# Compact air-driven rotary actuator

## Who needs it
Our buyer builds handling stations for a large car maker, which reopens prices every year. The buyer needs a small pneumatic rotary actuator that flips parts and swings grippers between two set angles.

- 20,000 a year.
- Middle of the market: it must last, but every yearly price round counts.

## What it must do
- Torque: 1.8 N m at 0.5 MPa. Supply: filtered air, 0.1 to 1.0 MPa.
- Swing: 180 degrees, each end adjustable by 5 degrees either way, from outside.
- Speed, set separately each way: 450 degrees a second with 0.0008 kg m² of tooling, 90 with 0.02 kg m².
- Payload: 3 kg along the shaft, in either direction. Side load: 49 N at mid-key.
- An electrical signal at each end of the swing, 24 V DC, 40 mA at most.

## Room and mass
- At most 190 mm long and 80 mm wide over stops and air fittings, and 35 mm high without the shaft. Loose tubes and leads don't count.
- At most 850 g, with fittings and sensors.
- Air and leads at one end, swing adjustment at the other.

## What it must fit
- Hub: 10 g6 shaft, standing 30 mm above the mounting face. Key 4 × 4 × 20, ending 3 mm below the tip.
- Bracket, on the shaft side: 25 h9 locating boss, 2.5 mm high; 4 mm pin at 25 mm radius, 45 degrees from the long axis.
- Fixing: two points 50 mm apart, astride the shaft on the long axis. M8 bolts from the shaft side, or M6 bolts through from the other.
- Air: R 1/8 fittings, 6 mm tube.

## Use and care
- Indoors, dry, 5 to 50 °C.
- Seals changed at the user's bench with hand tools.

**Design reasoning**

## What the swing asks for

The brief fixes the torque, the angle and a flat envelope. The hardest moment is the end of the swing. Tooling of 0.0008 kg m² at 450 degrees a second (7.85 rad/s) carries ½ × 0.0008 × 7.85² = 0.025 J. The largest tooling, 0.02 kg m² at 90 degrees a second, carries the same. I size the stops for 0.025 J and estimate a peak of 8 N m at the shaft, still to be tested.

## Two small racks beat one large one

A vane could reach the torque, but its seal must run round square corners. Round pistons take simple lip seals, so I use a rack and pinion.

One rack on an 8 mm pitch radius would need twice the piston area, a 25.5 mm bore. With 5.5 mm of wall above and below, that is 36.5 mm high, over the limit of 35. Doubling the pinion instead adds 25 mm of stroke and takes the length past 190 mm.

Two racks on opposite sides of one pinion fit. In 18 mm bores each piston gives π/4 × 18² × 0.5 = 127.2 N, and together 2 × 127.2 × 8 = 2.04 N m. That leaves 12% for friction. Bores of 16 mm would give only 1.6 N m. While both pistons push equally, their forces form a couple and don't load the bearings sideways.

The pinion has module 1 and 16 teeth, shifted by 0.3 because 16 is just under the number that escapes undercut. Half a turn takes 25.1 mm of stroke. The bores lie 30.4 mm apart, which leaves 12.4 mm of metal between them. The M8 mounting threads go there, with 2.2 mm to each bore.

## Four chambers, two ports, one end

Each port must feed two diagonally opposite chambers. Outside pipes would put air connections at the adjustment end. Instead, a 3 mm passage runs along each side of the body. In the end cover, cross drillings lead it into the bore on that side, and four pressed 3 mm balls close their mouths.

At the port end the two circuits must cross. Drilled crossings would add more plugged holes to every unit. Channels cast into the port cover, closed by a separate 3 mm plate, cost no drilling. A shaped seal lies between cover and plate, and a gasket between plate and body. The cover's rim stands 0.1 mm clear of the body, so the bolts always clamp the plate. Each seal is 1.5 mm high in a 1.2 mm recess, a squeeze of 20%.

At full speed a piston moves at 63 mm/s. Air passes its 2.5 mm feed hole at 254 × 63 / 4.9 = 3.3 m/s, so the holes don't limit the speed.

## Pistons that seal, guide and strike

Each piston is one piece of 420 stainless steel, which resists damp air and hardens for the teeth. Its steel is 17.4 mm across and runs on two split acetal rings of 17.8 mm, so metal doesn't rub on the bore. A nitrile lip seal faces each chamber.

The pistons go in from the port end, so the leading seal must cross the pinion's opening. There the bore is eased to 19 mm, with 14 degree ramps, because the free lip measures 18.4 mm. In service the seals stay 5.7 mm clear of the easing and the guide rings 0.7 mm.

A magnet sits on a flat behind the rack. Steel close round it would short its field, so it stands free above the flat. Two 4 mm reed switches in grooves along one side read the same piston at the two ends of its travel.

## Stops without a cushion

The pistons run in opposite directions. Piston A therefore ends one swing at the end cover, and piston B ends the other there too. Two M8 set screws in that cover set both angles, each with a seal washer and lock nut. Five degrees is 0.7 mm of screw travel. The air also holds the stopped piston against its screw while the other pushes on, which takes up the play in the teeth.

A cushion or bumper would absorb more energy, but would add parts, and a bumper would give a softer end position. I chose steel on steel, but its limit of 0.025 J has no margin and stays open.

## Shaft and bearings

The 42CrMo4 shaft runs in two 10 × 19 × 5 ball bearings, 23 mm apart between centres. The side load acts 18.5 mm above the upper one, which carries 49 × 41.5 / 23 = 88 N. The lower one carries 39 N.

A stop is worse, because only one rack takes the blow: 8 N m / 8 mm = 1,000 N, or 1,064 N along the tooth's line of pressure. The lower bearing's share is 1,064 × 13 / 23 = 601 N. With the side load that makes 640 N, against a static rating of 840 N. Whatever push the air still gives comes on top. At 1.0 MPa with a freely vented exhaust, 254 N more on each rack would add 2 × 254 × 13 / 23 = 287 N and exceed the rating, so the throttled exhaust has to hold that push down. On the first swing after the air has been off there is nothing to throttle: the push can do 4.07 × π = 12.8 J of work, far over 0.025 J, and the lower bearing's load passes 640 + 287 = 927 N. The instructions therefore make a soft-start valve in the machine's supply, which fills the chambers slowly, a condition of use. Torsion on the 7.5 mm left beside the keyway is 16 × 8,000 / (π × 7.5³) = 97 MPa, against a shear yield near 430 MPa once quenched and tempered; fatigue there has to be worked out. The tooth flanks see about 1,200 MPa at that moment, an estimate to be tested, so both sets of teeth need hardening; the shaft's isn't in the model yet.

## Making 20,000 a year

The body is extruded in 6063-T6. One die gives the bores, air passages and switch grooves, and machining adds the fits, pockets and threads. In steel, the body alone would weigh about as much as the whole unit may.

Both covers and the plate are die-cast in A380, since their channels and pockets cost nothing more per piece once the dies exist. Castings can be porous, so they are impregnated and leak-tested. Draft runs from 1.3 to 2.5 degrees, and machining is kept to joint and seal faces, spigots, holes and threads.

Pistons, shaft, seal retainers and bearing retainer are turned. Seals are moulded in nitrile and guide rings in acetal.

## Bought parts, tubes and leads

Bearings, screws, circlips, magnets, balls, key, switches and elbow flow controls are catalogue parts. The flow controls throttle the exhaust, one for each direction. Tubes and switch leads leave together at the port end, where ties hold them.

## Assembly and a change of seals

The lower bearing and end cover go on first. Piston A is pushed against its stop screw, and piston B until its stub is level with the floor of the gasket recess. A slot in each stub takes a straight driver, which keeps the teeth facing inward. The shaft then drops into mesh, keyway toward the stop screws. Retainer, port cover, switches and fittings follow.

The shaft is pressed into the upper bearing but slides in the lower. Once the key, the retainer screws and the retainer are off, it lifts out by hand. With the port cover and plate off, the pistons leave through that end.

## Check against the brief

**Torque:** 2.04 N m before friction; 1.8 N m is to be confirmed by test.
**Supply:** at 1.0 MPa the covers' bolts hold: about 9 kN of preload against 0.8 kN of air and 1.5 kN of stop load. Flow controls, tubes and seal washers are rated at exactly 1.0 MPa, with nothing in hand. The tube's rating at 50 °C must be checked. Smooth starting at 0.1 MPa is to be tested.
**Swing:** met, 170 to 190 degrees, set from outside.
**Speed:** the air paths allow it. The stops are to be tested, since a load that arrives faster than its average speed exceeds 0.025 J. Arrival speeds must be worked out first; if higher, shock absorbers are needed.
**Payload and side load:** met on bearing load while turning: 29 N along and 88 N across, against 840 N. During a stop at 1.0 MPa with an empty exhaust they are missed without the soft-start valve, with over 927 N on a lower bearing rated at 840 N. The first stop with that valve and all others are to be tested, since the air's push adds to the 640 N there. That push must be worked out before release; above 177 N a rack, a stronger lower bearing is needed. If the buyer refuses the valve, that bearing is needed in any case, and with it shock absorbers for the first swing's 12.8 J.
**Signals:** two 24 V, 40 mA switches; their switching points are to be tested.
**Size:** met against 190 × 80 × 35 mm: 168 mm long with the stops backed off, 69 mm wide and 31.5 mm high with the boss.
**Mass:** met by estimate, about 745 g of 850.
**Connections, hub and bracket:** met, with air and leads at one end and the adjustment at the other. Shaft 10 g6 × 30, boss 25 h9 × 2.5 and 4 mm pin hole at 25 mm are as asked, as are the M8 threads 50 mm apart, which pass M6 bolts. The ports have parallel Rp 1/8 threads, which take R 1/8 fittings.
**Seal change:** met, with circlip pliers among the hand tools. The tight key has to be prised out first.
**Surroundings:** the materials suit them; the temperature limits are to be tested. The gear space breathes past the bearings, so this isn't a unit for wet places.
**Cost:** not costed; to be priced before release.
**Life:** not shown; the buyer must name a number of swings for an endurance test.

The weak spots are the hard stops, the lower bearing, which a stop under the full push of 1.0 MPa could overload, and the lack of a brake: without air, the load is free to swing. That can crush a hand, so the instructions demand a guard round the swing that stays locked until the load has swung right down or a pin holds it. The buyer has yet to accept that.

design.py (build123d, millimetres) builds the pieces and their assembly, and ends with product, the parts list, where each made piece names the folder of its shop programs. Its other words: bodies: what moves as one, the first standing still; joins: how the copies of a body hold; joints: a tree, each at 0 in the pose drawn; after: joints that move first; flexible: thin and springy; stops: copies that meet at the end of a range; couples: gears, screws, belts and cables; cables: drawn only; order: each copy with the way it comes from, and how far; show: about six seconds of the product at work; tube: a soft hose that may be pinched shut; in_place: wound, tied or threaded where it sits; carries: the load of its use; yearly: how many are made in a year; spec: the ratings, loads, sizes and flows of such a product; drives: what moves each axis; tools: tool points with their payload. Part 1 of 2:

FILE: design.py
"""Compact twin-rack pneumatic rotary actuator, size 20, 180 degrees, with flow controls and switches."""

import math

from build123d import *


UP = (Align.CENTER, Align.CENTER, Align.MIN)
DOWN = (Align.CENTER, Align.CENTER, Align.MAX)
SIDES = (-1, 1)
LEAD_IN = 0.4  # chamfer of bores, seats and spigots
EDGE = 0.3  # broken edge

# Body. Places on its end faces are (across, above the bores' axes).
BODY_L, BODY_W, BODY_H, BODY_R = 102, 63, 29, 0.6
AXIS_H = BODY_H / 2
BORE, BORE_Y = 18, 15.2  # bored to position and reamed H7
BORES = [(s * BORE_Y, 0) for s in SIDES]
PASSAGE_D, PASSAGE_Y, PASSAGE_V = 3, 24.7, 9.5  # lengthwise air passages
PASSAGES = [(s * PASSAGE_Y, PASSAGE_V) for s in SIDES]
GROOVE_D, GROOVE_MOUTH, GROOVE_Y, GROOVE_V = 4.3, 3.2, 29.2, 5  # for round 4 mm cylinder switches
GROOVES = [(s * GROOVE_Y, t * GROOVE_V) for s in SIDES for t in SIDES]
FLUTE_R, FLUTE_DEPTH = 2.4, 1.7  # hollow between the switch grooves
TOP_BOLT, CORNER_BOLT = (0, 9.5), (25.2, -10)
BOLTS = [TOP_BOLT, *[(s * CORNER_BOLT[0], CORNER_BOLT[1]) for s in SIDES]]
MOUNT_PITCH, MOUNT_SINK_D, MOUNT_SINK_H = 50, 11, 6.5  # counterbores for ISO 4762 M6 from below
MOUNTS = [(s * MOUNT_PITCH / 2, 0) for s in SIDES]
DOWEL_D, DOWEL_DEPTH, DOWEL_R, DOWEL_ANGLE = 4, 2.5, 25, 45  # locating hole H9 for an ISO 2338 pin
DOWEL = (DOWEL_R * math.cos(math.radians(DOWEL_ANGLE)), DOWEL_R * math.sin(math.radians(DOWEL_ANGLE)))
DOWEL_DRILL = (3.8, 3.1)
GEAR_ROOM_D = 19.6
EASE_D, EASE_HALF, EASE_ANGLE = 19, 8.5, 14  # each bore is eased round its gear window, with a ramp at each end for the seal's lip
EASE_END = EASE_HALF + (EASE_D - BORE) / 2 / math.tan(math.radians(EASE_ANGLE))

# Threads: diameter, pitch, tap drill, depth of thread, depth of drill
BOLT_TAP = (5, 0.8, 4.2, 10.5, 12.5)
SCREW_TAP = (3, 0.5, 2.5, 5.5, 6.5)
MOUNT_TAP = (8, 1.25, 6.8, 16, 26)
STOP_TAP = (8, 1.25, 6.8)
PORT_TAP = (9.73, 0.907, 8.6, 9.3, 11)

# Bearings 6800, clearance C3, and their retainer
BEARING_BORE, BEARING_D, BEARING_W, BEARING_SHOULDER_D = 10, 19, 5, 16.5
RACE_R, RACE_BALL_D, RACE_PLAY = (BEARING_BORE + BEARING_D) / 4, 2.4, 0.04
LOWER_BEARING_Z, END_FLOAT = 2, 0.1  # both seats are H7, and take their rings cold
RECESS_D, RETAINER_T, PILOT_PLAY = 39, 4, 0.05
RECESS_Z = BODY_H - RETAINER_T
BOSS_D, BOSS_H, SHAFT_HOLE_D, RETAINER_RELIEF = 25, 2.5, 11, 0.3  # locating boss h9
SCREW_R, SCREW_ANGLE, SCREW_HOLE_D, SCREW_SINK_D, SCREW_SINK_H = 16.5, 16, 3.4, 6.8, 2.5
SCREWS = [(s * SCREW_R * math.cos(math.radians(SCREW_ANGLE)), t * SCREW_R * math.sin(math.radians(SCREW_ANGLE))) for s in SIDES for t in SIDES]

# Shaft and gearing
SHAFT_D, SHAFT_OUT, TIP_CHAMFER = 10, 30, 1
SLIDE_D = 9.99  # 10 g6 for the hub, and in the lower bearing, out of which the shaft lifts for a change of seals
JOURNAL_D, JOURNAL_TOP = 10.005, 30.2  # 10 k5 in the upper bearing
SHAFT_FOOT, SHAFT_TOP = 1.5, BODY_H + SHAFT_OUT
SHOULDER_D, SHOULDER_Z = 12, (LOWER_BEARING_Z + BEARING_W, RECESS_Z)
RELIEF_D, RELIEF_W = 9.5, 1  # run-out for the grinding wheel
CENTRE_D, CENTRE_DRILL, CENTRE_DEPTH = 4, 2, 4  # centre hole, 60 degrees
KEYWAY_W, KEYWAY_DEPTH, KEY_FROM_TIP = 3.98, 2.5, 3  # P9
KEY_W, KEY_L = 4, 20  # DIN 6885 A, supplied with the shaft to drive the hub
KEY_Z = SHAFT_TOP - KEY_FROM_TIP - KEY_L / 2
MODULE, TEETH, PRESSURE_ANGLE, SHIFT, BACKLASH, PINION_W = 1, 16, 20, 0.3, 0.06, 12
MESH_LEAD = 1  # chamfer on the ends of the teeth that enter the racks
PITCH_R, PITCH = MODULE * TEETH / 2, math.pi * MODULE
TIP_R, ROOT_R = PITCH_R + (1 + SHIFT) * MODULE, PITCH_R - (1.25 - SHIFT) * MODULE
PINION_Z = (AXIS_H - PINION_W / 2, AXIS_H + PINION_W / 2)
SWING, TRIM = 180, 5  # each stop bolt moves its end of the swing by TRIM either way: 170 to 190 degrees
STROKE, TRIM_STROKE = (PITCH_R * math.radians(angle) for angle in (SWING, TRIM))

# Rack piston: lengths from its middle, the port end toward +z
PISTON_D, RACK_GAPS, RACK_HALF = 17.4, 13, 21.5
RACK_LINE = BORE_Y - PITCH_R - SHIFT * MODULE
WEAR_AT, WEAR_W, WEAR_D, WEAR_SEAT_D, WEAR_GAP, WEAR_PLAY = 24.5, 3, 17.8, 15.8, 1, 0.2
SEAL_AT, SEAL_GROOVE_W, SEAL_SEAT_D, SEAL_W, SEAL_SQUEEZE, SEAL_LIP = 29.5, 3, 13, 2.6, 0.2, 0.9
SEAL_BEVEL = 0.5  # leads each lip in, and keeps the mould's flash off its sealing edge
SEAL_END = SEAL_AT + SEAL_GROOVE_W
FLANGE_T, NOSE_D, NOSE_END = 2, 10, 37.5  # the end that strikes the stop bolt
STUB_D, STUB_END, KEEPER_T, KEEPER_PLAY = 8, 37.2, 1.5, 0.1  # the end that carries the seal retainer
TIMING_SLOT_W, TIMING_SLOT_DEPTH = 1.5, 1.2  # along the teeth: a straight driver sets and holds the rack by it for meshing
CLIP_GROOVE_D, CLIP_GROOVE_W, CLIP_T = 7.6, 0.9, 0.8  # DIN 471 8 x 0.8
HOLLOW_D, HOLLOW_DEPTH, HOLLOW_MOUTH = 5, 20, 5.8  # lightens the port end
MAGNET_L, MAGNET_W, MAGNET_T, MAGNET_SEAT, GLUE_GAP = 8, 6, 4, 4, 0.2  # poles along the stroke: 9 mT at the reed
BACK_FLAT, BACK_FLAT_L = 4.5, 32  # the magnet stands free on this flat, so that the steel doesn't short its field
MAGNET_SLOT = (MAGNET_L + MAGNET_W + GLUE_GAP, MAGNET_W + GLUE_GAP)

# Static seals: one cord section in recesses of one depth
CORD_W, CORD_H, CORD_R, CORD_PLAY, SEAT_DEPTH = 1.2, 1.5, 0.45, 0.15, 1.2
GASKET_SEAT_D, TRACK_W, WEB_SEAT_W, WEB_W, WEB_T = 21.6, 6, 2, 1.6, 0.9

# Covers and plate: die castings, impregnated and leak-tested. z runs outward from the joint face
COVER_W, COVER_H, COVER_T, COVER_R = 62.5, 28.5, 14, 0.8
DRAFT, PLATE_DRAFT, CORE_DRAFT, CORE_R = 1.3, 2, 2.5, 0.6  # for the dies
BOLT_CORE_D, STOP_CORE_D, PORT_CORE_D = 4.6, 6.2, 8.1
BOLT_D, BOLT_L, BOLT_HOLE_D, BOLT_SEAT, NOTCH_W = 5, 16, 5.3, 7.5, 9.4  # 8.5 of thread in the body
SPIGOT_D, SPIGOT_BORE, SPIGOT_H = 17.9, 15, 2.5  # pilots in the bores
WELL_DEPTH, POCKET_DEPTH = 6, 10.5  # cored from the joint side; 8 of thread is left for the stop bolts
END_POCKETS = [((0, -8), (0, 1), 5.6), ((-7, -10.3), (7, -10.3), 4), *[((s * 8, 10.8), (s * 8, 10.8), 3.8) for s in SIDES]]
FLANK_Y, FLANK_V, FLANK_SLOPE = 28.5, (-4, 5.8), 1  # channel in each side of the end cover
DRILLING_D, DRILLING_Z, AIR_HOLE_DEPTH = 2.5, 4, 9
BALL_D, BALL_SEAT_D, BALL_SEAT_DRILL, BALL_SEAT_DEPTH = 3, 2.95, 2.8, 2.4  # reamed seats, 0.05 tight
PLATE_T, PLATE_HALF_H, TAB_Y, PLATE_PLAY, PLATE_R, BOLT_BOSS_D = 3, 12, (20.3, 29.5), 0.2, 1.2, 8.4
RECESS_R = 0.5  # round the floor under the plate as it is cast; it is milled with the seats of the shaped seal
RIM_GAP = 0.1  # the port cover's rim stands clear of the body, so that its bolts clamp the plate on both seals
SLOT_W = 4.4  # the switches slide in through the port cover
PORT_Y = 17
PORTS = [(s * PORT_Y, 0) for s in SIDES]
FEED_D, FEED_R, FEED_ANGLE, FEED_GAP = 2.5, 7.6, 25, 3.6  # a hole in the plate opens into each bore, at a gap in its spigot
FEEDS = [(s * (BORE_Y - FEED_R * math.cos(math.radians(FEED_ANGLE))), s * FEED_R * math.sin(math.radians(FEED_ANGLE))) for s in SIDES]
CHANNEL_W, CHANNEL_DEPTH, CHANNEL_BEND, SUMP_W = 2.8, 1.5, 7, 2.3
CHANNEL_SEAT_W, PORT_SEAT_D, SEAT_R = 5.5, 11.2, 1  # seat of the shaped seal
CHANNELS = [  # each port opens into the passage on its own side and across to the other bore; 3 of metal parts the two circuits
    [PORTS[0], (-10, 4), (0, 2), FEEDS[1]],
    [PORTS[1], (10, -4.5), (0, -4.5), FEEDS[0]],
]
SEAL_WEB_AT, SEAL_WEB_L = (0, -1.2), 2.2
PORT_POCKETS = [((-17, -9.9), (17, -9.9), 3.2), *[((s * 8.5, 9.6), (s * 17, 9.6), 3.6) for s in SIDES], *[((s * 26, 0), (s * 27, 0), 2.6) for s in SIDES]]
SUMPS = [((-7.5, 3.5), (-2.5, 2.5)), ((3, 2.4), (6.5, 2.9)), ((1.5, -4.5), (7.5, -4.5)), ((-6.5, -3.5), (-2.5, -4.1)), *[(at, at) for at in PASSAGES]]  # the channels go deeper here

# Stops
STOP_L, NUT_AF, NUT_H, WASHER_D, WASHER_BORE, WASHER_T = 25, 12, 5, 15, 10.6, 1.6
STOP_X, NUT_TURNS = -(NOSE_END + STROKE / 2), (-15, 25)
STOP_IN = BODY_L / 2 + COVER_T + STOP_X  # from the cover's face to the bolt's tip
TRIM_TURN, BOLT_OUT_TURN, NUT_OFF_TURN = (360 * way / STOP_TAP[1] for way in (TRIM_STROKE, STOP_L, STOP_L - STOP_IN))

# Flow controls: z runs outward from the cover's face, the tube leaves along x
FLOW_IN = 5.5  # R 1/8: 4 by hand and 1.5 by spanner
FLOW_STEM_D, FLOW_HOLE_D, FLOW_HEX, FLOW_HEX_H = 9, 3, 12, 3.5
ELBOW_D, ELBOW_Z, ARM_D, ARM_Z, ARM_L, COLLAR_END = 14.2, (3.5, 16), 10.6, 10.5, 17.5, 20
NEEDLE_D, NEEDLE_NUT_AF, NEEDLE_NUT_H, KNOB_D, KNOB_Z = 4, 8, 2, 9.5, (23, 27.5)
NEEDLE_PITCH, NEEDLE_SEAT, NEEDLE_NUT_Z = 0.5, ARM_Z + FLOW_HOLE_D / 2, ELBOW_Z[1] + FLOW_HEX_H
TUBE_D, TUBE_BORE, TUBE_STOP, TUBE_GRIP = 6, 4, 7.5, 0.08
ARM_ANGLES, FLOW_HEX_TURN = (20, 8), 20
BLUE_TUBE = [(75.5, 12, 24.2), (75.2, 22, 25.4), (74.4, 32, 28), (73.2, 43, 31.5), (72, 54, 32.5)]
BLACK_TUBE = [(74.4, 46, 21.2), (71, 54, 27)]

# Switches, leads and label
SWITCH_D, SWITCH_L, SWITCH_RIB, SWITCH_SCREW_AT, SWITCH_SCREW = 4, 24.5, 2.8, 3, (2.5, 0.45, 4)
SWITCH_SCREW_X, SWITCH_SCREW_TOP = SWITCH_SCREW_AT - SWITCH_L / 2, 1.8
SWITCH_LIFT = 0.25  # the screw's tip bears on the floor of the groove and lifts the switch against the lips
SWITCHES = [(-STROKE / 2, GROOVE_V), (STROKE / 2 + 2, -GROOVE_V)]  # middle along the body, height above the bores
LEAD_D, SLEEVE_D, SLEEVE_L, TIE_W, TIE_T, TIE_HEAD = 2.9, 4.8, 20, 2.5, 1, (3.6, 5, 4.7)
SLEEVES = [((69.3, -7, 26.8), (-0.02, 1, -0.08)), ((75.5, -10, 27.8), (-0.08, 1, 0.09))]  # start, direction
LEADS = [
    ([(14, -29.8, 19.5), (28, -31.6, 19.5), (42, -33, 19.3), (56, -33, 19), (66, -30.5, 19.5), (71, -23, 23), (71.3, -13, 26.7)], [(69.3, 25, 25.4), (67.3, 40, 28.3), (63, 53.5, 30)]),
    ([(40, -30.2, 9.5), (52, -31.8, 9.5), (61, -32.2, 10), (68.5, -30, 13), (73, -26.5, 19), (75, -20.5, 24), (74.6, -13, 27)], [(70.8, 25, 28.7), (70.8, 37, 33), (72.5, 50, 37.5)]),
]
LEAD_TIE_AT, LEAD_TIE_SPAN = (72.9, -13, 26.8), 3.3
BUNDLE_TIE_AT, BUNDLE = 9.5, [(0, 0, ARM_D), (10.2, -0.5, TUBE_D), (9.7, -6.2, LEAD_D), (13, -4.7, LEAD_D)]  # along the arm; up, outward, diameter
LABEL, LABEL_X, LABEL_Z = (35, 3.8, 0.1), -31, 24.2


def hole(d, depth, mouth=0, drill=None, point=118):
    """The room of a hole below z = 0: d to depth, a chamfered mouth, and beyond it the drill's (diameter, depth)."""
    r, end = (drill[0] / 2, drill[1]) if drill else (d / 2, depth)
    outline = [(0, 0), (d / 2 + mouth, 0), (d / 2, -mouth), (d / 2, -depth), (r, -depth), (r, -end), (0, -end - r / math.tan(math.radians(point / 2)))]
    with BuildPart() as room:
        with BuildSketch(Plane.XZ):
            Polygon(*dict.fromkeys(outline), align=None)
        revolve(axis=Axis.Z)
    return room.part


def tapped(tap, mouth=EDGE, point=140):
    d, _, drill, thread_depth, drill_depth = tap
    return hole(d, thread_depth, mouth, (drill, drill_depth), point)


def end_face(side):
    """An end face of the body, with z pointing out of it: 1 is the port end."""
    return Plane((side * BODY_L / 2, 0, AXIS_H), x_dir=(0, side, 0), z_dir=(side, 0, 0))


def track(points, width):
    """A band with round ends along a channel."""
    with BuildLine() as line:
        FilletPolyline(*points, radius=CHANNEL_BEND)
    return Face(line.wire().offset_2d(width / 2))


def seal_seat(k, inset=0):
    """The shaped seal's seat round one port and along its two channels, drawn in all round by inset."""
    r, width = PORT_SEAT_D / 2 - inset, CHANNEL_SEAT_W - 2 * inset
    with BuildSketch() as seat:
        with Locations(PORTS[k]):
            Circle(r)
        SlotCenterPoint(Vector(PORTS[k]).add(Vector(PASSAGES[k])) / 2, PASSAGES[k], width)
        add(track(CHANNELS[k], width))
        fillet(seat.vertices().filter_by(lambda v: abs(math.dist((v.X, v.Y), PORTS[k]) - r) < 0.001 and abs(v.Y) > 0.001), SEAT_R + inset)
    return seat.sketch


def body_section(bore=BORE):
    with BuildSketch() as section:
        Rectangle(BODY_W, BODY_H)
        fillet(section.vertices(), BODY_R)
        with Locations(*[(math.copysign(BODY_W / 2, y), v) for y, v in GROOVES]):
            Rectangle(BODY_W - 2 * GROOVE_Y, GROOVE_MOUTH, mode=Mode.SUBTRACT)
        with Locations(*GROOVES):
            Circle(GROOVE_D / 2, mode=Mode.SUBTRACT)
        with Locations(*[(s * (BODY_W / 2 - FLUTE_DEPTH + FLUTE_R), 0) for s in SIDES]):
            Circle(FLUTE_R, mode=Mode.SUBTRACT)
        fillet([v for v in section.vertices() if abs(v.X) > GROOVE_Y and abs(v.Y) < GROOVE_V + GROOVE_MOUTH], LEAD_IN)
        with Locations(*BORES):
            Circle(bore / 2, mode=Mode.SUBTRACT)
        with Locations(*PASSAGES):
            Circle(PASSAGE_D / 2, mode=Mode.SUBTRACT)
    return section.sketch


def make_body():
    with BuildPart() as body:
        with BuildSketch(end_face(1)):
            add(body_section())
        extrude(amount=-BODY_L)
        for side in SIDES:
            face = end_face(side)
            with BuildSketch(face):  # gasket recess
                with Locations(*BORES):
                    Circle(GASKET_SEAT_D / 2)
                with Locations(*PASSAGES):
                    Circle(TRACK_W / 2)
                Rectangle(2 * BORE_Y, WEB_SEAT_W)
            extrude(amount=-SEAT_DEPTH, mode=Mode.SUBTRACT)
            with Locations(face.offset(-SEAT_DEPTH)), Locations(*BORES):  # lead-in for the lip seals
                Cone(BORE / 2, BORE / 2 + LEAD_IN, LEAD_IN / math.tan(math.radians(30)), align=DOWN, mode=Mode.SUBTRACT)
            with Locations(face), Locations(*BOLTS):
                add(tapped(BOLT_TAP), mode=Mode.SUBTRACT)
        with Locations((0, 0, BODY_H)):
            add(hole(RECESS_D, RETAINER_T, EDGE, point=180), mode=Mode.SUBTRACT)
            with Locations(*MOUNTS):
                add(tapped(MOUNT_TAP, LEAD_IN), mode=Mode.SUBTRACT)
            with Locations(DOWEL):
                add(hole(DOWEL_D, DOWEL_DEPTH, EDGE, DOWEL_DRILL, 140), mode=Mode.SUBTRACT)
        with BuildSketch(Plane.XZ):  # gear room, lower bearing seat and its shoulder
            mouth = SHOULDER_Z[0]
            Polygon((0, 0), (BEARING_SHOULDER_D / 2, 0), (BEARING_SHOULDER_D / 2, LOWER_BEARING_Z), (BEARING_D / 2, LOWER_BEARING_Z), (BEARING_D / 2, mouth - EDGE),
                    (GEAR_ROOM_D / 2, mouth), (GEAR_ROOM_D / 2, RECESS_Z), (0, RECESS_Z), align=None)
        revolve(axis=Axis.Z, mode=Mode.SUBTRACT)
        for y, _ in BORES:
            with BuildSketch(Plane.XY.offset(AXIS_H)), Locations((0, y)):  # easing round the gear window
                Polygon((-EASE_END, 0), (EASE_END, 0), (EASE_END, BORE / 2), (EASE_HALF, EASE_D / 2), (-EASE_HALF, EASE_D / 2), (-EASE_END, BORE / 2), align=None)
            revolve(axis=Axis((0, y, AXIS_H), (1, 0, 0)), mode=Mode.SUBTRACT)
        with Locations((0, 0, RECESS_Z)), Locations(*SCREWS):
            add(tapped(SCREW_TAP, 0), mode=Mode.SUBTRACT)
        with Locations(*MOUNTS):
            Cylinder(MOUNT_SINK_D / 2, MOUNT_SINK_H, align=UP, mode=Mode.SUBTRACT)
    return body.part


def cover_block(stock=0):
    """The outside that both covers share: a drafted block with a notch for each bolt head, and stock on its joint face."""
    grow = stock * math.tan(math.radians(DRAFT))
    with BuildPart() as block:
        with BuildSketch(Plane.XY.offset(-stock)):
            RectangleRounded(COVER_W + 2 * grow, COVER_H + 2 * grow, COVER_R + grow)
        extrude(amount=COVER_T + stock, taper=DRAFT)
        fillet(block.faces().sort_by(Axis.Z)[-1].edges(), EDGE)
        for y, v in BOLTS:
            with BuildSketch(Plane.XY.offset(COVER_T)):
                if y:
                    with Locations((y + math.copysign(NOTCH_W / 2, y), v - NOTCH_W / 2)):
                        RectangleRounded(2 * NOTCH_W, 2 * NOTCH_W, NOTCH_W / 2)
                else:
                    with Locations((y, v + NOTCH_W / 2)):
                        SlotOverall(2 * NOTCH_W, NOTCH_W, rotation=90)
            extrude(amount=BOLT_SEAT - COVER_T, taper=DRAFT, mode=Mode.SUBTRACT)
    return block.part


def spigots(stock=0):
    """Two hollow pilots that enter the bores and keep the gasket in its recess."""
    r, inner = SPIGOT_D / 2 + stock, SPIGOT_BORE / 2
    with BuildPart() as pilot:
        with BuildSketch(Plane.XZ):
            Polygon((inner, 0), (r, 0), (r, LEAD_IN - SPIGOT_H), (r - LEAD_IN, -SPIGOT_H), (inner + SPIGOT_H * math.tan(math.radians(CORE_DRAFT)), -SPIGOT_H), align=None)
        revolve(axis=Axis.Z)
    return [pilot.part.moved(Location(at)) for at in BORES]


def cores(slots, start, end):
    """Tapered die cores with round tips, from one height to another; each is (from, to, width)."""
    rooms = []
    for a, b, width in slots:
        with BuildPart() as core:
            with BuildSketch(Plane.XY.offset(start)):
                if a == b:
                    with Locations(a):
                        Circle(width / 2)
                else:
                    SlotCenterPoint(Vector(a).add(Vector(b)) / 2, b, width)
            extrude(amount=end - start, taper=CORE_DRAFT)
            fillet(core.faces().sort_by(Axis.Z)[-1 if end > start else 0].edges(), CORE_R)
        rooms.append(core.part)
    return rooms


def end_cover_outside(stock=0):
    low, high = FLANK_V
    rim, floor = COVER_W / 2 + 1, FLANK_Y - (COVER_T - DRILLING_Z) * math.tan(math.radians(DRAFT))
    with BuildPart() as cover:
        add(cover_block(stock))
        for s in SIDES:
            with BuildSketch(Plane.XY.offset(COVER_T)) as flank:
                Polygon(*[(s * y, v) for y, v in [(floor, low + FLANK_SLOPE), (rim, low - EDGE), (rim, high), (floor, high)][::s]], align=None)
                fillet(flank.vertices().filter_by(lambda v: abs(v.X) < FLANK_Y), COVER_R)
            extrude(amount=-COVER_T - stock, taper=DRAFT, mode=Mode.SUBTRACT)
    return cover.part


def end_cover_casting(stock=0):
    with BuildPart() as cover:
        add(end_cover_outside(stock))
        add(spigots(stock))
        add(cores([(at, at, SPIGOT_BORE + 2 * SPIGOT_H * math.tan(math.radians(CORE_DRAFT))) for at in BORES], -SPIGOT_H, WELL_DEPTH), mode=Mode.SUBTRACT)
        add(cores([(at, at, PASSAGE_D) for at in PASSAGES], -1, AIR_HOLE_DEPTH), mode=Mode.SUBTRACT)
        add(cores(END_POCKETS, -SPIGOT_H, POCKET_DEPTH), mode=Mode.SUBTRACT)
        if stock:  # cored, then drilled out
            add(cores([(at, at, STOP_CORE_D) for at in BORES], WELL_DEPTH - 1, COVER_T + 1), mode=Mode.SUBTRACT)
            add(cores([(at, at, BOLT_CORE_D) for at in BOLTS], -stock, BOLT_SEAT + 1), mode=Mode.SUBTRACT)
    return cover.part


def drillings():
    """Mouth, direction and depth of the end cover's cross drillings, which lead from each passage to its well."""
    top = COVER_H / 2 - DRILLING_Z * math.tan(math.radians(DRAFT))
    down = [((y, top, DRILLING_Z), (0, -1, 0), top) for y, _ in PASSAGES]
    across = [((s * FLANK_Y, 0, DRILLING_Z), (-s, 0, 0), FLANK_Y - BORE_Y - SPIGOT_BORE / 2 + 1) for s in SIDES]
    return down + across


def make_end_cover():
    with BuildPart() as cover:
        add(end_cover_casting())
        with Locations(*BOLTS):
            Cylinder(BOLT_HOLE_D / 2, BOLT_SEAT, align=UP, mode=Mode.SUBTRACT)
        with Locations(*BORES):
            Cylinder(STOP_TAP[0] / 2, COVER_T, align=UP, mode=Mode.SUBTRACT)
        for at, along, depth in drillings():
            with Locations(Plane(at, z_dir=-Vector(along))):
                add(hole(BALL_SEAT_D, BALL_SEAT_DEPTH, EDGE, (DRILLING_D, depth)), mode=Mode.SUBTRACT)
                Cylinder(BALL_SEAT_D / 2 + EDGE, 1, align=UP, mode=Mode.SUBTRACT)
    return cover.part


def switch_slots(stock):
    """The slots in port cover and plate through which the switches slide in."""
    with BuildPart() as slots:
        with BuildSketch(Plane.XY.offset(COVER_T)), Locations(*[(y + math.copysign(SLOT_W, y), v) for y, v in GROOVES]):
            SlotCenterToCenter(2 * SLOT_W, SLOT_W + 2 * COVER_T * math.tan(math.radians(DRAFT)))
        extrude(amount=-COVER_T - stock, taper=DRAFT)
    return slots.part


def plate_block(stock, play=0, back=0):
    """The plate with its four tabs; with play, its recess in the port cover, out of which the tabs look."""
    with BuildPart() as block:
        with BuildSketch(Plane.XY.offset(-stock)) as outline:
            Rectangle(2 * TAB_Y[0], 2 * (PLATE_HALF_H + play))
            with Locations(*[(s * sum(TAB_Y) / 2, 0) for s in SIDES]):
                Rectangle(TAB_Y[1] - TAB_Y[0] + 2 * play, COVER_H + (2 if play else -PLATE_PLAY / 2))
            with Locations((0, TOP_BOLT[1] + BOLT_BOSS_D / 2)):
                SlotCenterToCenter(BOLT_BOSS_D, BOLT_BOSS_D - 2 * play, rotation=90, mode=Mode.SUBTRACT)
            fillet(outline.vertices().filter_by(lambda v: abs(abs(v.Y) - PLATE_HALF_H - play) < 0.01), PLATE_R)
        extrude(amount=stock + PLATE_T + back)
        draft(block.faces().filter_by(Plane.XY, reverse=True), Plane.XY, PLATE_DRAFT)
        rim = block.faces().sort_by(Axis.Z)[-1].edges()
        if not play:
            chamfer(rim, EDGE + back)
        elif stock:
            fillet(rim, RECESS_R)
    return block.part


def port_cover_outside(stock=0):
    with BuildPart() as cover:
        add(cover_block(stock))
        add(switch_slots(stock), mode=Mode.SUBTRACT)
        if stock:  # cored, then drilled out
            add(cores([(at, at, PORT_CORE_D) for at in PORTS], COVER_T, PLATE_T), mode=Mode.SUBTRACT)
    return cover.part


def port_cover_casting(stock=0):
    floor = PLATE_T - stock
    with BuildPart() as cover:
        add(port_cover_outside(stock))
        add(plate_block(stock, PLATE_PLAY, back=-stock), mode=Mode.SUBTRACT)
        for k, points in enumerate(CHANNELS):
            with BuildSketch(Plane.XY.offset(floor)):
                add(seal_seat(k, stock / 2))
            extrude(amount=SEAT_DEPTH + stock / 2, mode=Mode.SUBTRACT)
            with BuildSketch(Plane.XY.offset(PLATE_T)):  # air channel to the other bore
                add(track(points, CHANNEL_W))
            extrude(amount=SEAT_DEPTH + CHANNEL_DEPTH, taper=CORE_DRAFT, mode=Mode.SUBTRACT)
            with BuildSketch(Plane.XY.offset(PLATE_T)):  # air channel to the passage
                SlotCenterPoint(Vector(PORTS[k]).add(Vector(PASSAGES[k])) / 2, PASSAGES[k], CHANNEL_W)
            extrude(amount=SEAT_DEPTH + CHANNEL_DEPTH, taper=CORE_DRAFT, mode=Mode.SUBTRACT)
        with Locations((*SEAL_WEB_AT, floor)):
            Box(WEB_SEAT_W, SEAL_WEB_L, WEB_T + stock, align=UP, mode=Mode.SUBTRACT)
        add(cores(PORT_POCKETS, floor, POCKET_DEPTH), mode=Mode.SUBTRACT)
        add(cores([(a, b, SUMP_W) for a, b in SUMPS], PLATE_T + SEAT_DEPTH + CHANNEL_DEPTH, POCKET_DEPTH), mode=Mode.SUBTRACT)
        if stock:
            add(cores([(at, at, BOLT_CORE_D) for at in BOLTS], -stock, BOLT_SEAT + 1), mode=Mode.SUBTRACT)
    return cover.part


def make_port_cover():
    with BuildPart() as cover:
        add(port_cover_casting())
        Box(COVER_W, COVER_H, RIM_GAP, align=UP, mode=Mode.SUBTRACT)
        with Locations(*BOLTS):
            Cylinder(BOLT_HOLE_D / 2, BOLT_SEAT, align=UP, mode=Mode.SUBTRACT)
        with Locations((0, 0, COVER_T)), Locations(*PORTS):
            add(tapped(PORT_TAP, point=180), mode=Mode.SUBTRACT)
    return cover.part


def plate_outside(stock=0):
    with BuildPart() as plate:
        add(plate_block(stock, back=stock))
        add(switch_slots(stock), mode=Mode.SUBTRACT)
        for places, d in ((BOLTS[1:], BOLT_HOLE_D), (PASSAGES, FEED_D)):
            with BuildSketch(Plane.XY.offset(PLATE_T + 1)), Locations(*places):
                Circle(d / 2 + (PLATE_T + 1) * math.tan(math.radians(CORE_DRAFT)))
            extrude(amount=-PLATE_T - 1 - stock, taper=CORE_DRAFT, mode=Mode.SUBTRACT)
    return plate.part


def make_plate(stock=0):
    with BuildPart() as plate:
        add(plate_outside(stock))
        with BuildSketch(), Locations(*BORES):  # the floors inside the spigots stay as cast
            Circle(SPIGOT_D / 2)
        extrude(amount=-SPIGOT_H, mode=Mode.SUBTRACT)
        add(spigots(stock))
        fillet(plate.edges().filter_by(GeomType.CIRCLE).filter_by(lambda e: abs(e.radius - SPIGOT_BORE / 2) < 0.01), CORE_R)
        with BuildSketch(Plane.XY.offset(-SPIGOT_H)), Locations(*FEEDS):  # gaps for the air
            Rectangle(FEED_GAP + stock, FEED_GAP, rotation=-FEED_ANGLE)
        extrude(amount=SPIGOT_H, taper=CORE_DRAFT, mode=Mode.SUBTRACT)
        with Locations(*FEEDS):
            Cone(FEED_D / 2 + PLATE_T * math.tan(math.radians(CORE_DRAFT)), FEED_D / 2, PLATE_T + stock, align=UP, mode=Mode.SUBTRACT)
    return plate.part


def make_cover_gasket():
    big, small = GASKET_SEAT_D / 2 - CORD_PLAY, TRACK_W / 2 - CORD_PLAY
    with BuildPart() as gasket:
        with BuildSketch() as rings:
            for places, r in ((BORES, big), (PASSAGES, small)):
                with Locations(*places):
                    Circle(r)
            fillet(rings.vertices().filter_by(lambda v: 0.1 < v.Y < PASSAGE_V - 0.1), CORD_R)
            for places, r in ((BORES, big), (PASSAGES, small)):
                with Locations(*places):
                    Circle(r - CORD_W, mode=Mode.SUBTRACT)
        extrude(amount=CORD_H / 2, both=True)
        fillet(gasket.edges().filter_by(lambda e: abs(e.center().Z) > CORD_H / 2 - 0.01), CORD_R)
        Box(2 * (BORE_Y - big) + CORD_W, WEB_W, WEB_T)
    return gasket.part


def make_channel_seal():
    """Flat on the plate at z = 0, round toward the cover."""
    with BuildPart() as seal:
        with BuildSketch():
            for k in range(len(PORTS)):
                add(seal_seat(k, CORD_PLAY))
                add(seal_seat(k, CORD_PLAY + CORD_W), mode=Mode.SUBTRACT)
        extrude(amount=CORD_H)
        fillet(seal.edges().group_by(Axis.Z)[-1], CORD_R)
        with Locations(SEAL_WEB_AT):
            Box(WEB_W, SEAL_WEB_L, WEB_T, align=UP)
    return seal.part


def piston_profile():
    """Radius and length from the port end to the nose, without grooves."""
    r, c = PISTON_D / 2, EDGE
    return [(STUB_D / 2 - c, STUB_END), (STUB_D / 2, STUB_END - c), (STUB_D / 2, SEAL_END), (SEAL_SEAT_D / 2 - c, SEAL_END), (SEAL_SEAT_D / 2, SEAL_END - c),
            (SEAL_SEAT_D / 2, SEAL_AT), (r - c, SEAL_AT), (r, SEAL_AT - c), (r, c - SEAL_END - FLANGE_T), (r - c, -SEAL_END - FLANGE_T),
            (NOSE_D / 2, -SEAL_END - FLANGE_T), (NOSE_D / 2, c - NOSE_END), (NOSE_D / 2 - c, -NOSE_END)]


def piston_grooves():
    """Lower end, width and diameter of the grooves for retaining ring, wear rings and the nose end's seal."""
    wide = WEAR_W + WEAR_PLAY
    return [(SEAL_END + KEEPER_T, CLIP_GROOVE_W, CLIP_GROOVE_D), (WEAR_AT, wide, WEAR_SEAT_D), (-WEAR_AT - wide, wide, WEAR_SEAT_D), (-SEAL_END, SEAL_GROOVE_W, SEAL_SEAT_D)]


def make_rack_piston():
    slope, half = math.tan(math.radians(PRESSURE_ANGLE)), PITCH / 4 + BACKLASH / 2
    with BuildPart() as piston:
        with BuildSketch(Plane.XZ):
            Polygon((0, STUB_END), *piston_profile(), (0, -NOSE_END), align=None)
            for z, width, d in piston_grooves():
                with Locations((d / 2, z)):
                    Rectangle(PISTON_D, width, align=Align.MIN, mode=Mode.SUBTRACT)
        revolve(axis=Axis.Z)
        with Locations((0, 0, STUB_END)):
            add(hole(HOLLOW_D, HOLLOW_DEPTH), mode=Mode.SUBTRACT)
            Cone(0, HOLLOW_MOUTH / 2, HOLLOW_MOUTH / 2 / math.tan(math.radians(30)), align=DOWN, mode=Mode.SUBTRACT)
        with BuildSketch(Plane.XZ):  # the rack's flat and its tooth gaps
            with Locations((RACK_LINE + MODULE, 0)):
                Rectangle(PISTON_D, 2 * RACK_HALF, align=(Align.MIN, Align.CENTER))
            with Locations((RACK_LINE, 0)), GridLocations(0, PITCH, 1, RACK_GAPS):
                root, tip = -1.25 * MODULE, MODULE
                Polygon((root, half + root * slope), (root, -half - root * slope), (tip, -half - tip * slope), (tip, half + tip * slope), align=None)
        extrude(amount=PISTON_D, both=True, mode=Mode.SUBTRACT)
        with BuildSketch(Plane.YZ.offset(-BACK_FLAT)):
            Rectangle(PISTON_D, BACK_FLAT_L)
        extrude(amount=-PISTON_D, mode=Mode.SUBTRACT)
        with BuildSketch(Plane.YZ.offset(-MAGNET_SEAT)):
            SlotOverall(*MAGNET_SLOT, rotation=90)
        extrude(amount=-PISTON_D, mode=Mode.SUBTRACT)
        with Locations((0, 0, STUB_END)):
            Box(TIMING_SLOT_W, PISTON_D, TIMING_SLOT_DEPTH, align=DOWN, mode=Mode.SUBTRACT)
    return piston.part


def piston_seal_section():
    """A U-cup as moulded, heel on z = 0: its lips stand SEAL_SQUEEZE beyond bore and seat."""
    inner, outer = SEAL_SEAT_D / 2, BORE / 2
    middle, lip_in, lip_out = (inner + outer) / 2, inner - SEAL_SQUEEZE, outer + SEAL_SQUEEZE
    return [(inner, SEAL_W), (lip_in, SEAL_W - SEAL_BEVEL), (inner + 0.1, 0), (outer - 0.1, 0), (lip_out, SEAL_W - SEAL_BEVEL), (outer, SEAL_W),
            (lip_out - SEAL_LIP, SEAL_W), (middle + 0.2, SEAL_W / 2), (middle - 0.2, SEAL_W / 2), (lip_in + SEAL_LIP, SEAL_W)]


def make_piston_seal():
    with BuildPart() as seal:
        with BuildSketch(Plane.XZ):
            Polygon(*piston_seal_section(), align=None)
        revolve(axis=Axis.Z)
    return seal.part


def make_wear_ring():
    with BuildPart() as ring:
        with BuildSketch():
            Circle(WEAR_D / 2)
            Circle(WEAR_SEAT_D / 2, mode=Mode.SUBTRACT)
            Rectangle(WEAR_D, WEAR_GAP, align=(Align.MIN, Align.CENTER), mode=Mode.SUBTRACT)  # split, to spring into its groove
        extrude(amount=WEAR_W)
    return ring.part


def make_seal_retainer():
    with BuildPart() as keeper:
        Cylinder(PISTON_D / 2, KEEPER_T, align=UP)
        chamfer(keeper.edges().filter_by(GeomType.CIRCLE), EDGE)
        Hole((STUB_D + KEEPER_PLAY) / 2)
    return keeper.part


def shaft_profile(stock=0):
    """Radius and height from the tip down, without the reliefs; stock is left on the journals for grinding."""
    r, foot, s, c = JOURNAL_D / 2, SLIDE_D / 2, SHOULDER_D / 2, EDGE
    (low, high), (under, over) = SHOULDER_Z, PINION_Z
    return [(r - TIP_CHAMFER, SHAFT_TOP), (r + stock, SHAFT_TOP - TIP_CHAMFER - stock), (r + stock, high), (s, high), (s, over), (TIP_R - c, over), (TIP_R, over - c),
            (TIP_R, under + MESH_LEAD), (TIP_R - MESH_LEAD, under), (s, under), (s, low), (foot + stock, low), (foot + stock, SHAFT_FOOT + LEAD_IN + stock), (foot - LEAD_IN, SHAFT_FOOT)]


def pinion_gap():
    """One gap between involute teeth, about the x axis."""
    angle = math.radians(PRESSURE_ANGLE)
    base = PITCH_R * math.cos(angle)
    half = (PITCH / 2 - 2 * SHIFT * MODULE * math.tan(angle) + BACKLASH) / 2 / PITCH_R - (math.tan(angle) - angle)
    rolls = [k * math.sqrt(((TIP_R + EDGE) / base) ** 2 - 1) / 6 for k in range(1, 7)]
    flank = [Vector(base * math.hypot(1, t), 0).rotate(Axis.Z, math.degrees(half + t - math.atan(t))) for t in rolls]
    root = Vector(ROOT_R, 0).rotate(Axis.Z, math.degrees(half) * 0.7)
    with BuildSketch() as gap:
        with BuildLine():
            Spline(*flank)
            Polyline(flank[0], root, (ROOT_R * math.cos(half * 0.7), 0))
            Line(flank[-1], (flank[-1].X, 0))
            mirror(about=Plane.XZ)
        make_face()
    return gap.sketch


def make_shaft():
    with BuildPart() as shaft:
        with BuildSketch(Plane.XZ):
            Polygon((0, SHAFT_TOP), *shaft_profile(), (0, SHAFT_FOOT), align=None)
            with Locations((RELIEF_D / 2, SHOULDER_Z[0] - RELIEF_W), (RELIEF_D / 2, SHOULDER_Z[1])):
                Rectangle(SHAFT_D, RELIEF_W, align=Align.MIN, mode=Mode.SUBTRACT)
            with Locations((SLIDE_D / 2, JOURNAL_TOP)):
                Rectangle(SHAFT_D, SHAFT_OUT, align=Align.MIN, mode=Mode.SUBTRACT)
        revolve(axis=Axis.Z)
        with BuildSketch(Plane.XY.offset(PINION_Z[0])), PolarLocations(0, TEETH, 180 / TEETH):
            add(pinion_gap())
        extrude(amount=PINION_W, mode=Mode.SUBTRACT)
        with Locations((0, 0, SHAFT_TOP)):
            add(hole(CENTRE_DRILL, CENTRE_DEPTH), mode=Mode.SUBTRACT)
            Cone(0, CENTRE_D / 2, CENTRE_D / 2 / math.tan(math.radians(30)), align=DOWN, mode=Mode.SUBTRACT)
        with BuildSketch(Plane.YZ.offset(SHAFT_D / 2 - KEYWAY_DEPTH)), Locations((0, KEY_Z)):
            SlotOverall(KEY_L, KEYWAY_W, rotation=90)
        extrude(amount=SHAFT_D, mode=Mode.SUBTRACT)
    return shaft.part


def retainer_outside():
    r, b, top = (RECESS_D - PILOT_PLAY) / 2, BOSS_D / 2, RETAINER_T + BOSS_H
    return [(b - EDGE, top), (b, top - EDGE), (b, RETAINER_T), (r - EDGE, RETAINER_T), (r, RETAINER_T - EDGE), (r, EDGE), (r - EDGE, 0)]


def retainer_inside():
    seat = BEARING_W + END_FLOAT
    return [(BEARING_D / 2 + EDGE, 0), (BEARING_D / 2, EDGE), (BEARING_D / 2, seat), (BEARING_SHOULDER_D / 2, seat),
            (BEARING_SHOULDER_D / 2, seat + RETAINER_RELIEF), (SHAFT_HOLE_D / 2, seat + RETAINER_RELIEF), (SHAFT_HOLE_D / 2, RETAINER_T + BOSS_H)]


def make_bearing_retainer():
    with BuildPart() as retainer:
        with BuildSketch(Plane.XZ):
            Polygon(*retainer_outside(), *retainer_inside(), align=None)
        revolve(axis=Axis.Z)
        with Locations((0, 0, RETAINER_T)), Locations(*SCREWS):
            CounterBoreHole(SCREW_HOLE_D / 2, SCREW_SINK_D / 2, SCREW_SINK_H)
    return retainer.part


# Bought parts


def ring(outer, inner, height, edge=0):
    with BuildPart() as part:
        Cylinder(outer / 2, height, align=UP)
        if edge:
            chamfer(part.edges().filter_by(GeomType.CIRCLE), edge)
        if inner:
            Hole(inner / 2)
    return part.part


def hexagon(across_flats, height, bore):
    with BuildPart() as nut:
        with BuildSketch():
            RegularPolygon(across_flats / 2, 6, major_radius=False)
        extrude(amount=height)
        with BuildSketch(Plane.XZ):
            r, bevel = across_flats / 2 - 0.1, across_flats / 16
            Polygon((bore / 2, 0), (r, 0), (r + 2 * bevel, bevel), (r + 2 * bevel, height - bevel), (r, height), (bore / 2, height), align=None)
        revolve(axis=Axis.Z, mode=Mode.INTERSECT)
    return nut.part


def make_bearing_inner():
    with BuildPart() as inner:
        add(ring(12.9, BEARING_BORE, BEARING_W))
        with Locations((0, 0, BEARING_W / 2)):
            Torus(RACE_R, RACE_BALL_D / 2 + RACE_PLAY, mode=Mode.SUBTRACT)
    return inner.part


def make_bearing_outer():
    with BuildPart() as outer:
        add(ring(BEARING_D, 13.3, BEARING_W, EDGE))
        with Locations((0, 0, BEARING_W / 2)):
            Torus(RACE_R, RACE_BALL_D / 2)
    return outer.part


def make_magnet():
    with BuildPart() as magnet:
        Box(MAGNET_L, MAGNET_W, MAGNET_T, align=UP)
        chamfer(magnet.edges(), 0.2)
    return magnet.part


def make_ball():
    with BuildPart() as ball:
        Sphere(BALL_D / 2)
    return ball.part


def make_key():
    with BuildPart() as key:
        with BuildSketch():
            SlotOverall(KEY_L, KEY_W)
        extrude(amount=KEY_W)
        chamfer(key.edges().group_by(Axis.Z)[0] + key.edges().group_by(Axis.Z)[-1], 0.2)
    return key.part


def make_retaining_ring():
    inner, width, lug, lug_w, gap, eye = CLIP_GROOVE_D / 2, 1.5, 3.2, 2.4, 1.8, 1.2
    across = (gap + lug_w) / 2
    with BuildPart() as clip:
        with BuildSketch():
            with Locations((0, 0.2 * width)):
                Circle(inner + 0.8 * width)
            with Locations(*[(s * across, -0.6 * inner) for s in SIDES]):
                Rectangle(lug_w, inner + lug, align=(Align.CENTER, Align.MAX))
            Circle(inner + lug, mode=Mode.INTERSECT)
            Circle(inner, mode=Mode.SUBTRACT)
            Rectangle(gap, inner + 2 * lug, align=(Align.CENTER, Align.MAX), mode=Mode.SUBTRACT)
            with Locations(*[(s * across, -math.sqrt((inner + lug - eye) ** 2 - across**2)) for s in SIDES]):
                Circle(eye / 2, mode=Mode.SUBTRACT)
        extrude(amount=CLIP_T)
    return clip.part


def make_cover_bolt():
    head_d, head_h, key, key_depth = 8.5, 5, 4, 2.75
    with BuildPart() as bolt:
        Cylinder(head_d / 2, head_h, align=UP)
        chamfer(bolt.edges().sort_by(Axis.Z)[-1], LEAD_IN)
        Cylinder(BOLT_D / 2, BOLT_L, align=DOWN)
        chamfer(bolt.edges().sort_by(Axis.Z)[0], 0.6)
        with BuildSketch(Plane.XY.offset(head_h)):
            RegularPolygon(key / 2, 6, major_radius=False)
        extrude(amount=-key_depth, mode=Mode.SUBTRACT)
    return bolt.part


def make_retainer_screw():
    head_d, head_h, length = 5.6, 2.4, 6
    with BuildPart() as screw:
        Cylinder(head_d / 2, head_h, align=UP)
        fillet(screw.edges().sort_by(Axis.Z)[-1], 1.3)
        Cylinder(SCREW_TAP[0] / 2, length, align=DOWN)
        chamfer(screw.edges().sort_by(Axis.Z)[0], EDGE)
        for plane in (Plane.XZ, Plane.YZ):  # cross recess
            with BuildSketch(plane):
                Polygon((-1.6, head_h), (-0.5, 0.9), (0.5, 0.9), (1.6, head_h), align=None)
            extrude(amount=0.35, both=True, mode=Mode.SUBTRACT)
    return screw.part


def set_screw(d, length, key, key_depth):
    with BuildPart() as screw:
        Cylinder(d / 2, length, align=DOWN)
        chamfer(screw.edges().filter_by(GeomType.CIRCLE), min(0.6, d / 8))
        with BuildSketch():
            RegularPolygon(key / 2, 6, major_radius=False)
        extrude(amount=-key_depth, mode=Mode.SUBTRACT)
    return screw.part


def make_stop_bolt():
    return set_screw(STOP_TAP[0], STOP_L, 4, 5)


def make_lock_nut():
    return hexagon(NUT_AF, NUT_H, STOP_TAP[0])


def make_seal_washer():
    return ring(WASHER_D, WASHER_BORE, WASHER_T)


def make_seal_washer_lip():
    r, web, proud = STOP_TAP[0] / 2 - 0.25, WASHER_BORE / 2, 0.15
    with BuildPart() as lip:
        with BuildSketch(Plane.XZ):
            Polygon((r, 0.3), (r + 0.5, -proud), (web - 0.5, -proud), (web, 0), (web, WASHER_T), (web - 0.5, WASHER_T + proud), (r + 0.5, WASHER_T + proud), (r, WASHER_T - 0.3), align=None)
        revolve(axis=Axis.Z)
    return lip.part


def make_flow_stud():
    with BuildPart() as stud:
        with Locations((0, 0, -FLOW_IN)):
            Cylinder(PORT_TAP[0] / 2, FLOW_IN + ELBOW_Z[0], align=UP)
        chamfer(stud.edges().sort_by(Axis.Z)[0], 0.5)
        Cylinder(FLOW_STEM_D / 2, ELBOW_Z[1], align=UP)
        with Locations((0, 0, ELBOW_Z[1])):
            add(hexagon(FLOW_HEX, FLOW_HEX_H, NEEDLE_D), rotation=(0, 0, FLOW_HEX_TURN))
        Hole(NEEDLE_D / 2)
        with Locations((0, 0, ARM_Z)):
            Cylinder(FLOW_HOLE_D / 2, FLOW_STEM_D, rotation=(0, 90, 0), mode=Mode.SUBTRACT)
    return stud.part


def make_flow_elbow():
    arm = Plane((0, 0, ARM_Z), x_dir=(0, 1, 0), z_dir=(1, 0, 0))
    with BuildPart() as elbow:
        with Locations((0, 0, ELBOW_Z[0])):
            Cylinder(ELBOW_D / 2, ELBOW_Z[1] - ELBOW_Z[0], align=UP)
        chamfer(elbow.edges().filter_by(GeomType.CIRCLE), LEAD_IN)
        with Locations(arm):
            Cylinder(ARM_D / 2, ARM_L, align=UP)
            chamfer(elbow.faces().sort_by(Axis.X)[-1].edges(), LEAD_IN)
            Cylinder(TUBE_BORE / 2, ARM_L, align=UP, mode=Mode.SUBTRACT)
        with Locations(arm.offset(TUBE_STOP)):
            Cylinder((TUBE_D - TUBE_GRIP) / 2, ARM_L, align=UP, mode=Mode.SUBTRACT)
        with Locations(arm.offset(ARM_L)):  # release collar
            add(ring(TUBE_D + 2, TUBE_D, 1))
        with Locations(arm.offset(ARM_L + 1)):
            add(ring(ARM_D - 2 * EDGE, TUBE_D, COLLAR_END - ARM_L - 1, EDGE))
        Hole(FLOW_STEM_D / 2)
    return elbow.part


def make_flow_needle():
    with BuildPart() as needle:
        with BuildSketch(Plane.XZ):
            r, seat = NEEDLE_D / 2, NEEDLE_SEAT
            Polygon((0, ARM_Z), (0.4, ARM_Z), (1, seat), (r, seat), (r, KNOB_Z[0]), (KNOB_D / 2 - LEAD_IN, KNOB_Z[0]), (KNOB_D / 2, KNOB_Z[0] + LEAD_IN),
                    (KNOB_D / 2, KNOB_Z[1] - LEAD_IN), (KNOB_D / 2 - LEAD_IN, KNOB_Z[1]), (0, KNOB_Z[1]), align=None)
        revolve(axis=Axis.Z)
        with BuildSketch(Plane.XY.offset(KNOB_Z[0])), PolarLocations(KNOB_D / 2 + 0.7, 14):
            Circle(0.9)
        extrude(amount=KNOB_Z[1] - KNOB_Z[0], mode=Mode.SUBTRACT)
    return needle.part


def make_flow_nut():
    with BuildPart() as nut:
        with Locations((0, 0, NEEDLE_NUT_Z)):
            add(hexagon(NEEDLE_NUT_AF, NEEDLE_NUT_H, NEEDLE_D))
    return nut.part


def flow_plane(k):
    return end_face(1).offset(COVER_T) * Location((*PORTS[k], 0), ARM_ANGLES[k])


def tube(k, points):
    """A stub of tube in the frame of its flow control: straight in the socket, then through the points."""
    free = [(flow_plane(k).inverse() * Location(p)).position for p in points]
    start, mouth = (TUBE_STOP, 0, ARM_Z), (COLLAR_END, 0, ARM_Z)
    with BuildPart() as hose:
        with BuildLine() as path:
            Line(start, mouth)
            Spline(mouth, *free, tangents=((1, 0, 0), free[-1] - free[-2]))
        with BuildSketch(Plane(start, z_dir=(1, 0, 0))):
            Circle(TUBE_D / 2)
            Circle(TUBE_BORE / 2, mode=Mode.SUBTRACT)
        sweep(path=path.wire())
    return hose.part


def make_blue_tube():
    return tube(0, BLUE_TUBE)


def make_black_tube():
    return tube(1, BLACK_TUBE)


def make_switch():
    """Along x, its lead at the +x end; z points out of the groove."""
    with BuildPart() as switch:
        with BuildSketch(Plane.YZ):
            Circle(SWITCH_D / 2)
            Rectangle(SWITCH_RIB, SWITCH_D / 2, align=(Align.CENTER, Align.MIN))
        extrude(amount=SWITCH_L / 2, both=True)
        with Locations((SWITCH_SCREW_X, 0, 0)):
            Hole(SWITCH_SCREW[0] / 2)
    return switch.part


def make_switch_screw():
    return set_screw(SWITCH_SCREW[0], SWITCH_SCREW[2], 1.3, 1.5)


def make_marker_sleeve():
    return ring(SLEEVE_D, LEAD_D, SLEEVE_L)


def tie(strands, head):
    """A cable tie drawn tight round strands (x, y, diameter), its tail cut off at the head."""
    with BuildPart() as strap:
        with BuildSketch():
            with Locations(head):
                RectangleRounded(TIE_HEAD[0], TIE_HEAD[1], COVER_R)
        extrude(amount=TIE_HEAD[2] / 2, both=True)
        for grow, mode, width in ((TIE_T, Mode.ADD, TIE_W), (0, Mode.SUBTRACT, TIE_HEAD[2])):
            with BuildSketch():
                with BuildLine():
                    for x, y, d in strands:
                        CenterArc((x, y), d / 2 + grow, 0, 360)
                make_hull()
            extrude(amount=width / 2, both=True, mode=mode)
    return strap.part


def make_lead_tie():
    return tie([(s * LEAD_TIE_SPAN / 2, 0, LEAD_D) for s in SIDES], (LEAD_TIE_SPAN / 2 + LEAD_D / 2 + TIE_HEAD[0] / 2 + 0.5, 0))


def make_bundle_tie():
    return tie(BUNDLE, (-ARM_D / 2 - TIE_HEAD[0] / 2 - 0.5, 0))


def make_label():
    with BuildPart() as label:
        Box(*LABEL, align=UP)
    return label.part


def piston_plane(side):
    """The middle of a piston, with x toward the pinion; the one at -y stands against its stop bolt."""
    return Plane((side * STROKE / 2, side * BORE_Y, AXIS_H), x_dir=(0, -side, 0), z_dir=(1, 0, 0))


def switch_plane(x, v):
    return Plane((x, -GROOVE_Y - SWITCH_LIFT, AXIS_H + v), x_dir=(1, 0, 0), z_dir=(0, -1, 0))


def lead(k):
    """A switch's lead: out of the groove, round the port cover, through its sleeve and along the tubes."""
    start, way = Vector(SLEEVES[k][0]), Vector(SLEEVES[k][1]).normalized()
    before, after = ([Vector(p) for p in part] for part in LEADS[k])
    points = [switch_plane(*SWITCHES[k]).origin + (SWITCH_L / 2, 0, 0), *before, start, start + way * SLEEVE_L, *after]
    ways = [(points[min(i + 1, len(points) - 1)] - points[max(i - 1, 0)]).normalized() for i in range(len(points))]
    ways[len(before) + 1] = ways[len(before) + 2] = way
    return [["frame", list(p), list(w)] for p, w in zip(points, ways)]

if __name__ == "__main__":
    stop_end, port_end = (end_face(s).location for s in SIDES)
    pistons = [piston_plane(s).location for s in SIDES]
    flows = [flow_plane(k) for k in (0, 1)]
    switches = [switch_plane(*at).location for at in SWITCHES]
    stops = [stop_end * Pos(*at, 0) for at in BORES[::-1]]
    over, spun = Rot(180, 0, 0), Rot(0, 0, 180)
    bearing_heights = (LOWER_BEARING_Z, RECESS_Z)

    gasket, piston, wear_ring, piston_seal = make_cover_gasket(), make_rack_piston(), make_wear_ring(), make_piston_seal()
    keeper, clip, magnet, ball = make_seal_retainer(), make_retaining_ring(), make_magnet(), make_ball()
    inner, outer, bolt, screw = make_bearing_inner(), make_bearing_outer(), make_cover_bolt(), make_retainer_screw()
    stop_bolt, washer, washer_lip, lock_nut = make_stop_bolt(), make_seal_washer(), make_seal_washer_lip(), make_lock_nut()
    stud, elbow, needle, needle_nut = make_flow_stud(), make_flow_elbow(), make_flow_needle(), make_flow_nut()
    switch, switch_screw, sleeve = make_switch(), make_switch_screw(), make_marker_sleeve()

    assembly = Compound(children=[
        Location() * make_body(),  # Body-1
        stop_end * make_end_cover(),  # End cover-1
        port_end * make_port_cover(),  # Port cover-1
        port_end * make_plate(),  # Plate-1
        port_end * Pos(0, 0, PLATE_T - (CORD_H - SEAT_DEPTH) / 2) * make_channel_seal(),  # Channel seal-1
        *[end * Pos(0, 0, -SEAT_DEPTH / 2) * gasket for end in (stop_end, port_end)],  # Cover gasket
        *[end * Pos(*at, BOLT_SEAT) * bolt for end in (stop_end, port_end) for at in BOLTS],  # Cover bolt
        *[stop_end * Location(Vector(at) + Vector(along) * BALL_D / 2) * ball for at, along, _ in drillings()],  # Ball plug
        *[place * Pos(0, 0, STOP_L - STOP_X - BODY_L / 2) * stop_bolt for place in stops],  # Stop bolt
        *[place * Pos(0, 0, COVER_T) * washer for place in stops],  # Seal washer
        *[place * Pos(0, 0, COVER_T) * washer_lip for place in stops],  # Seal washer lip
        *[place * Pos(0, 0, COVER_T + WASHER_T) * Rot(0, 0, turn) * lock_nut for place, turn in zip(stops, NUT_TURNS)],  # Lock nut
        *[place * piston for place in pistons],  # Rack piston
        *[place * Pos(0, 0, z) * wear_ring for place in pistons for z in (-WEAR_AT - WEAR_W, WEAR_AT)],  # Wear ring
        *[place * turn * Pos(0, 0, SEAL_AT) * piston_seal for place in pistons for turn in (over, Location())],  # Piston seal
        *[place * Pos(0, 0, SEAL_END) * keeper for place in pistons],  # Seal retainer
        *[place * Pos(0, 0, SEAL_END + KEEPER_T) * clip for place in pistons],  # Retaining ring
        *[place * Pos(-MAGNET_SEAT, 0, 0) * Rot(0, -90, 0) * magnet for place in pistons],  # Magnet
        spun * make_shaft(),  # Shaft-1
        spun * Pos(SHAFT_D / 2 - KEYWAY_DEPTH, 0, KEY_Z) * Rot(0, 90, 0) * make_key(),  # Key-1
        *[Pos(0, 0, z) * inner for z in bearing_heights],  # Bearing inner ring
        *[Pos(0, 0, z) * outer for z in bearing_heights],  # Bearing outer ring
        Pos(0, 0, RECESS_Z) * make_bearing_retainer(),  # Bearing retainer-1
        *[Pos(*at, BODY_H - SCREW_SINK_H) * screw for at in SCREWS],  # Retainer screw
        *[place * stud for place in flows],  # Flow control stud
        *[place * elbow for place in flows],  # Flow control elbow
        *[place * needle for place in flows],  # Flow control needle
        *[place * needle_nut for place in flows],  # Flow control nut
        flows[0] * make_blue_tube(),  # Blue tube-1
        flows[1] * make_black_tube(),  # Black tube-1
        *[place * switch for place in switches],  # Switch
        *[place * Pos(SWITCH_SCREW_X, 0, SWITCH_SCREW_TOP) * switch_screw for place in switches],  # Switch screw
        *[Plane(at, z_dir=way).location * sleeve for at, way in SLEEVES],  # Marker sleeve
        Plane(LEAD_TIE_AT, x_dir=(1, 0, 0), z_dir=(0, 1, 0)).location * make_lead_tie(),  # Lead tie-1
        flows[1] * Plane((BUNDLE_TIE_AT, 0, ARM_Z), x_dir=(0, 1, 0), z_dir=(1, 0, 0)).location * make_bundle_tie(),  # Bundle tie-1
        Pos(LABEL_X, -BODY_W / 2, LABEL_Z) * Rot(90, 0, 0) * make_label(),  # Label-1
    ])


def copies(name, *numbers):
    return [f"{name}-{n}" for n in numbers]


def piston_copies(n):
    return [f"Rack piston-{n}", f"Magnet-{n}", f"Seal retainer-{n}", f"Retaining ring-{n}", *copies("Wear ring", 2 * n - 1, 2 * n), *copies("Piston seal", 2 * n - 1, 2 * n)]


def piston_steps(n):
    return {"group": f"piston {n}", "steps": [
        {"put": [f"Rack piston-{n}"]},
        {"put": [f"Magnet-{n}"], "from": [0, SIDES[n - 1], 0], "travel": 10},
        {"put": copies("Wear ring", 2 * n - 1, 2 * n), "in_place": "opened"},
        {"put": [f"Piston seal-{2 * n - 1}"], "from": [-1, 0, 0], "travel": 12},  # stretched over the end flange
        {"put": [f"Piston seal-{2 * n}"], "from": [1, 0, 0], "travel": 10},
        {"put": [f"Seal retainer-{n}"], "from": [1, 0, 0], "travel": 8},
        {"put": [f"Retaining ring-{n}"], "from": [1, 0, 0], "travel": 6},
    ]}


def stop_joints(n, name):
    """A stop bolt is set with its nut slackened, and locked by the nut against the seal washer."""
    screw = {"type": "screw", "at": [STOP_X, SIDES[n - 1] * BORE_Y, AXIS_H], "axis": STOP_WAY, "pitch": STOP_TAP[1], "comes_out": True}
    return [
        {"name": f"stop {name}", **screw, "on": "frame", "moves": f"stop bolt {name}", "range": [-TRIM_TURN, BOLT_OUT_TURN],
         "after": {"swing": SWING / 2, f"lock {name}": TRIM_TURN}, "holds_by": [f"Lock nut-{n}", f"Seal washer-{n}"]},
        {"name": f"lock {name}", **screw, "on": f"stop bolt {name}", "moves": f"lock nut {name}", "range": [0, NUT_OFF_TURN]},
    ]


def thread(male, d, pitch, start, end):
    return {"male": male, "d": d, "pitch": pitch, "from": start, "to": end}


def inlet(k):
    """Just inside the open end of a tube."""
    before, end = (Vector(p) for p in (BLUE_TUBE, BLACK_TUBE)[k][-2:])
    return list(end + (before - end).normalized())


def chambers(k):
    """The two diagonally opposite chambers that one port feeds."""
    x, y, z = BODY_L / 2 - 1, SIDES[k] * BORE_Y, AXIS_H + (STOP_TAP[0] + SPIGOT_BORE) / 4
    return [x, -y, z], [-x - DRILLING_Z, y, z]


FLOW = "elbow flow control valve R1/8 with thread sealant, 6 mm push-in tube, meter-out, 10 bar"
SEAL_WASHER = "bonded thread seal washer M8, 15 x 1.6, nitrile, 10 bar"
FLOW_PARTS = ["Flow control stud", "Flow control elbow", "Flow control needle", "Flow control nut"]
TUBE = "polyurethane air tube 6 x 4, 10 bar"
TIE = {"bought": "cable tie 2.5 x 100, nylon, 80 N", "material": "pa66", "finish": "black plastic", "grams": 0.2, "flexible": True}
COVER_PAINT = "#8e8c90 paint"
TOP, PORT_WAY, STOP_WAY = [0, 0, 1], [1, 0, 0], [-1, 0, 0]
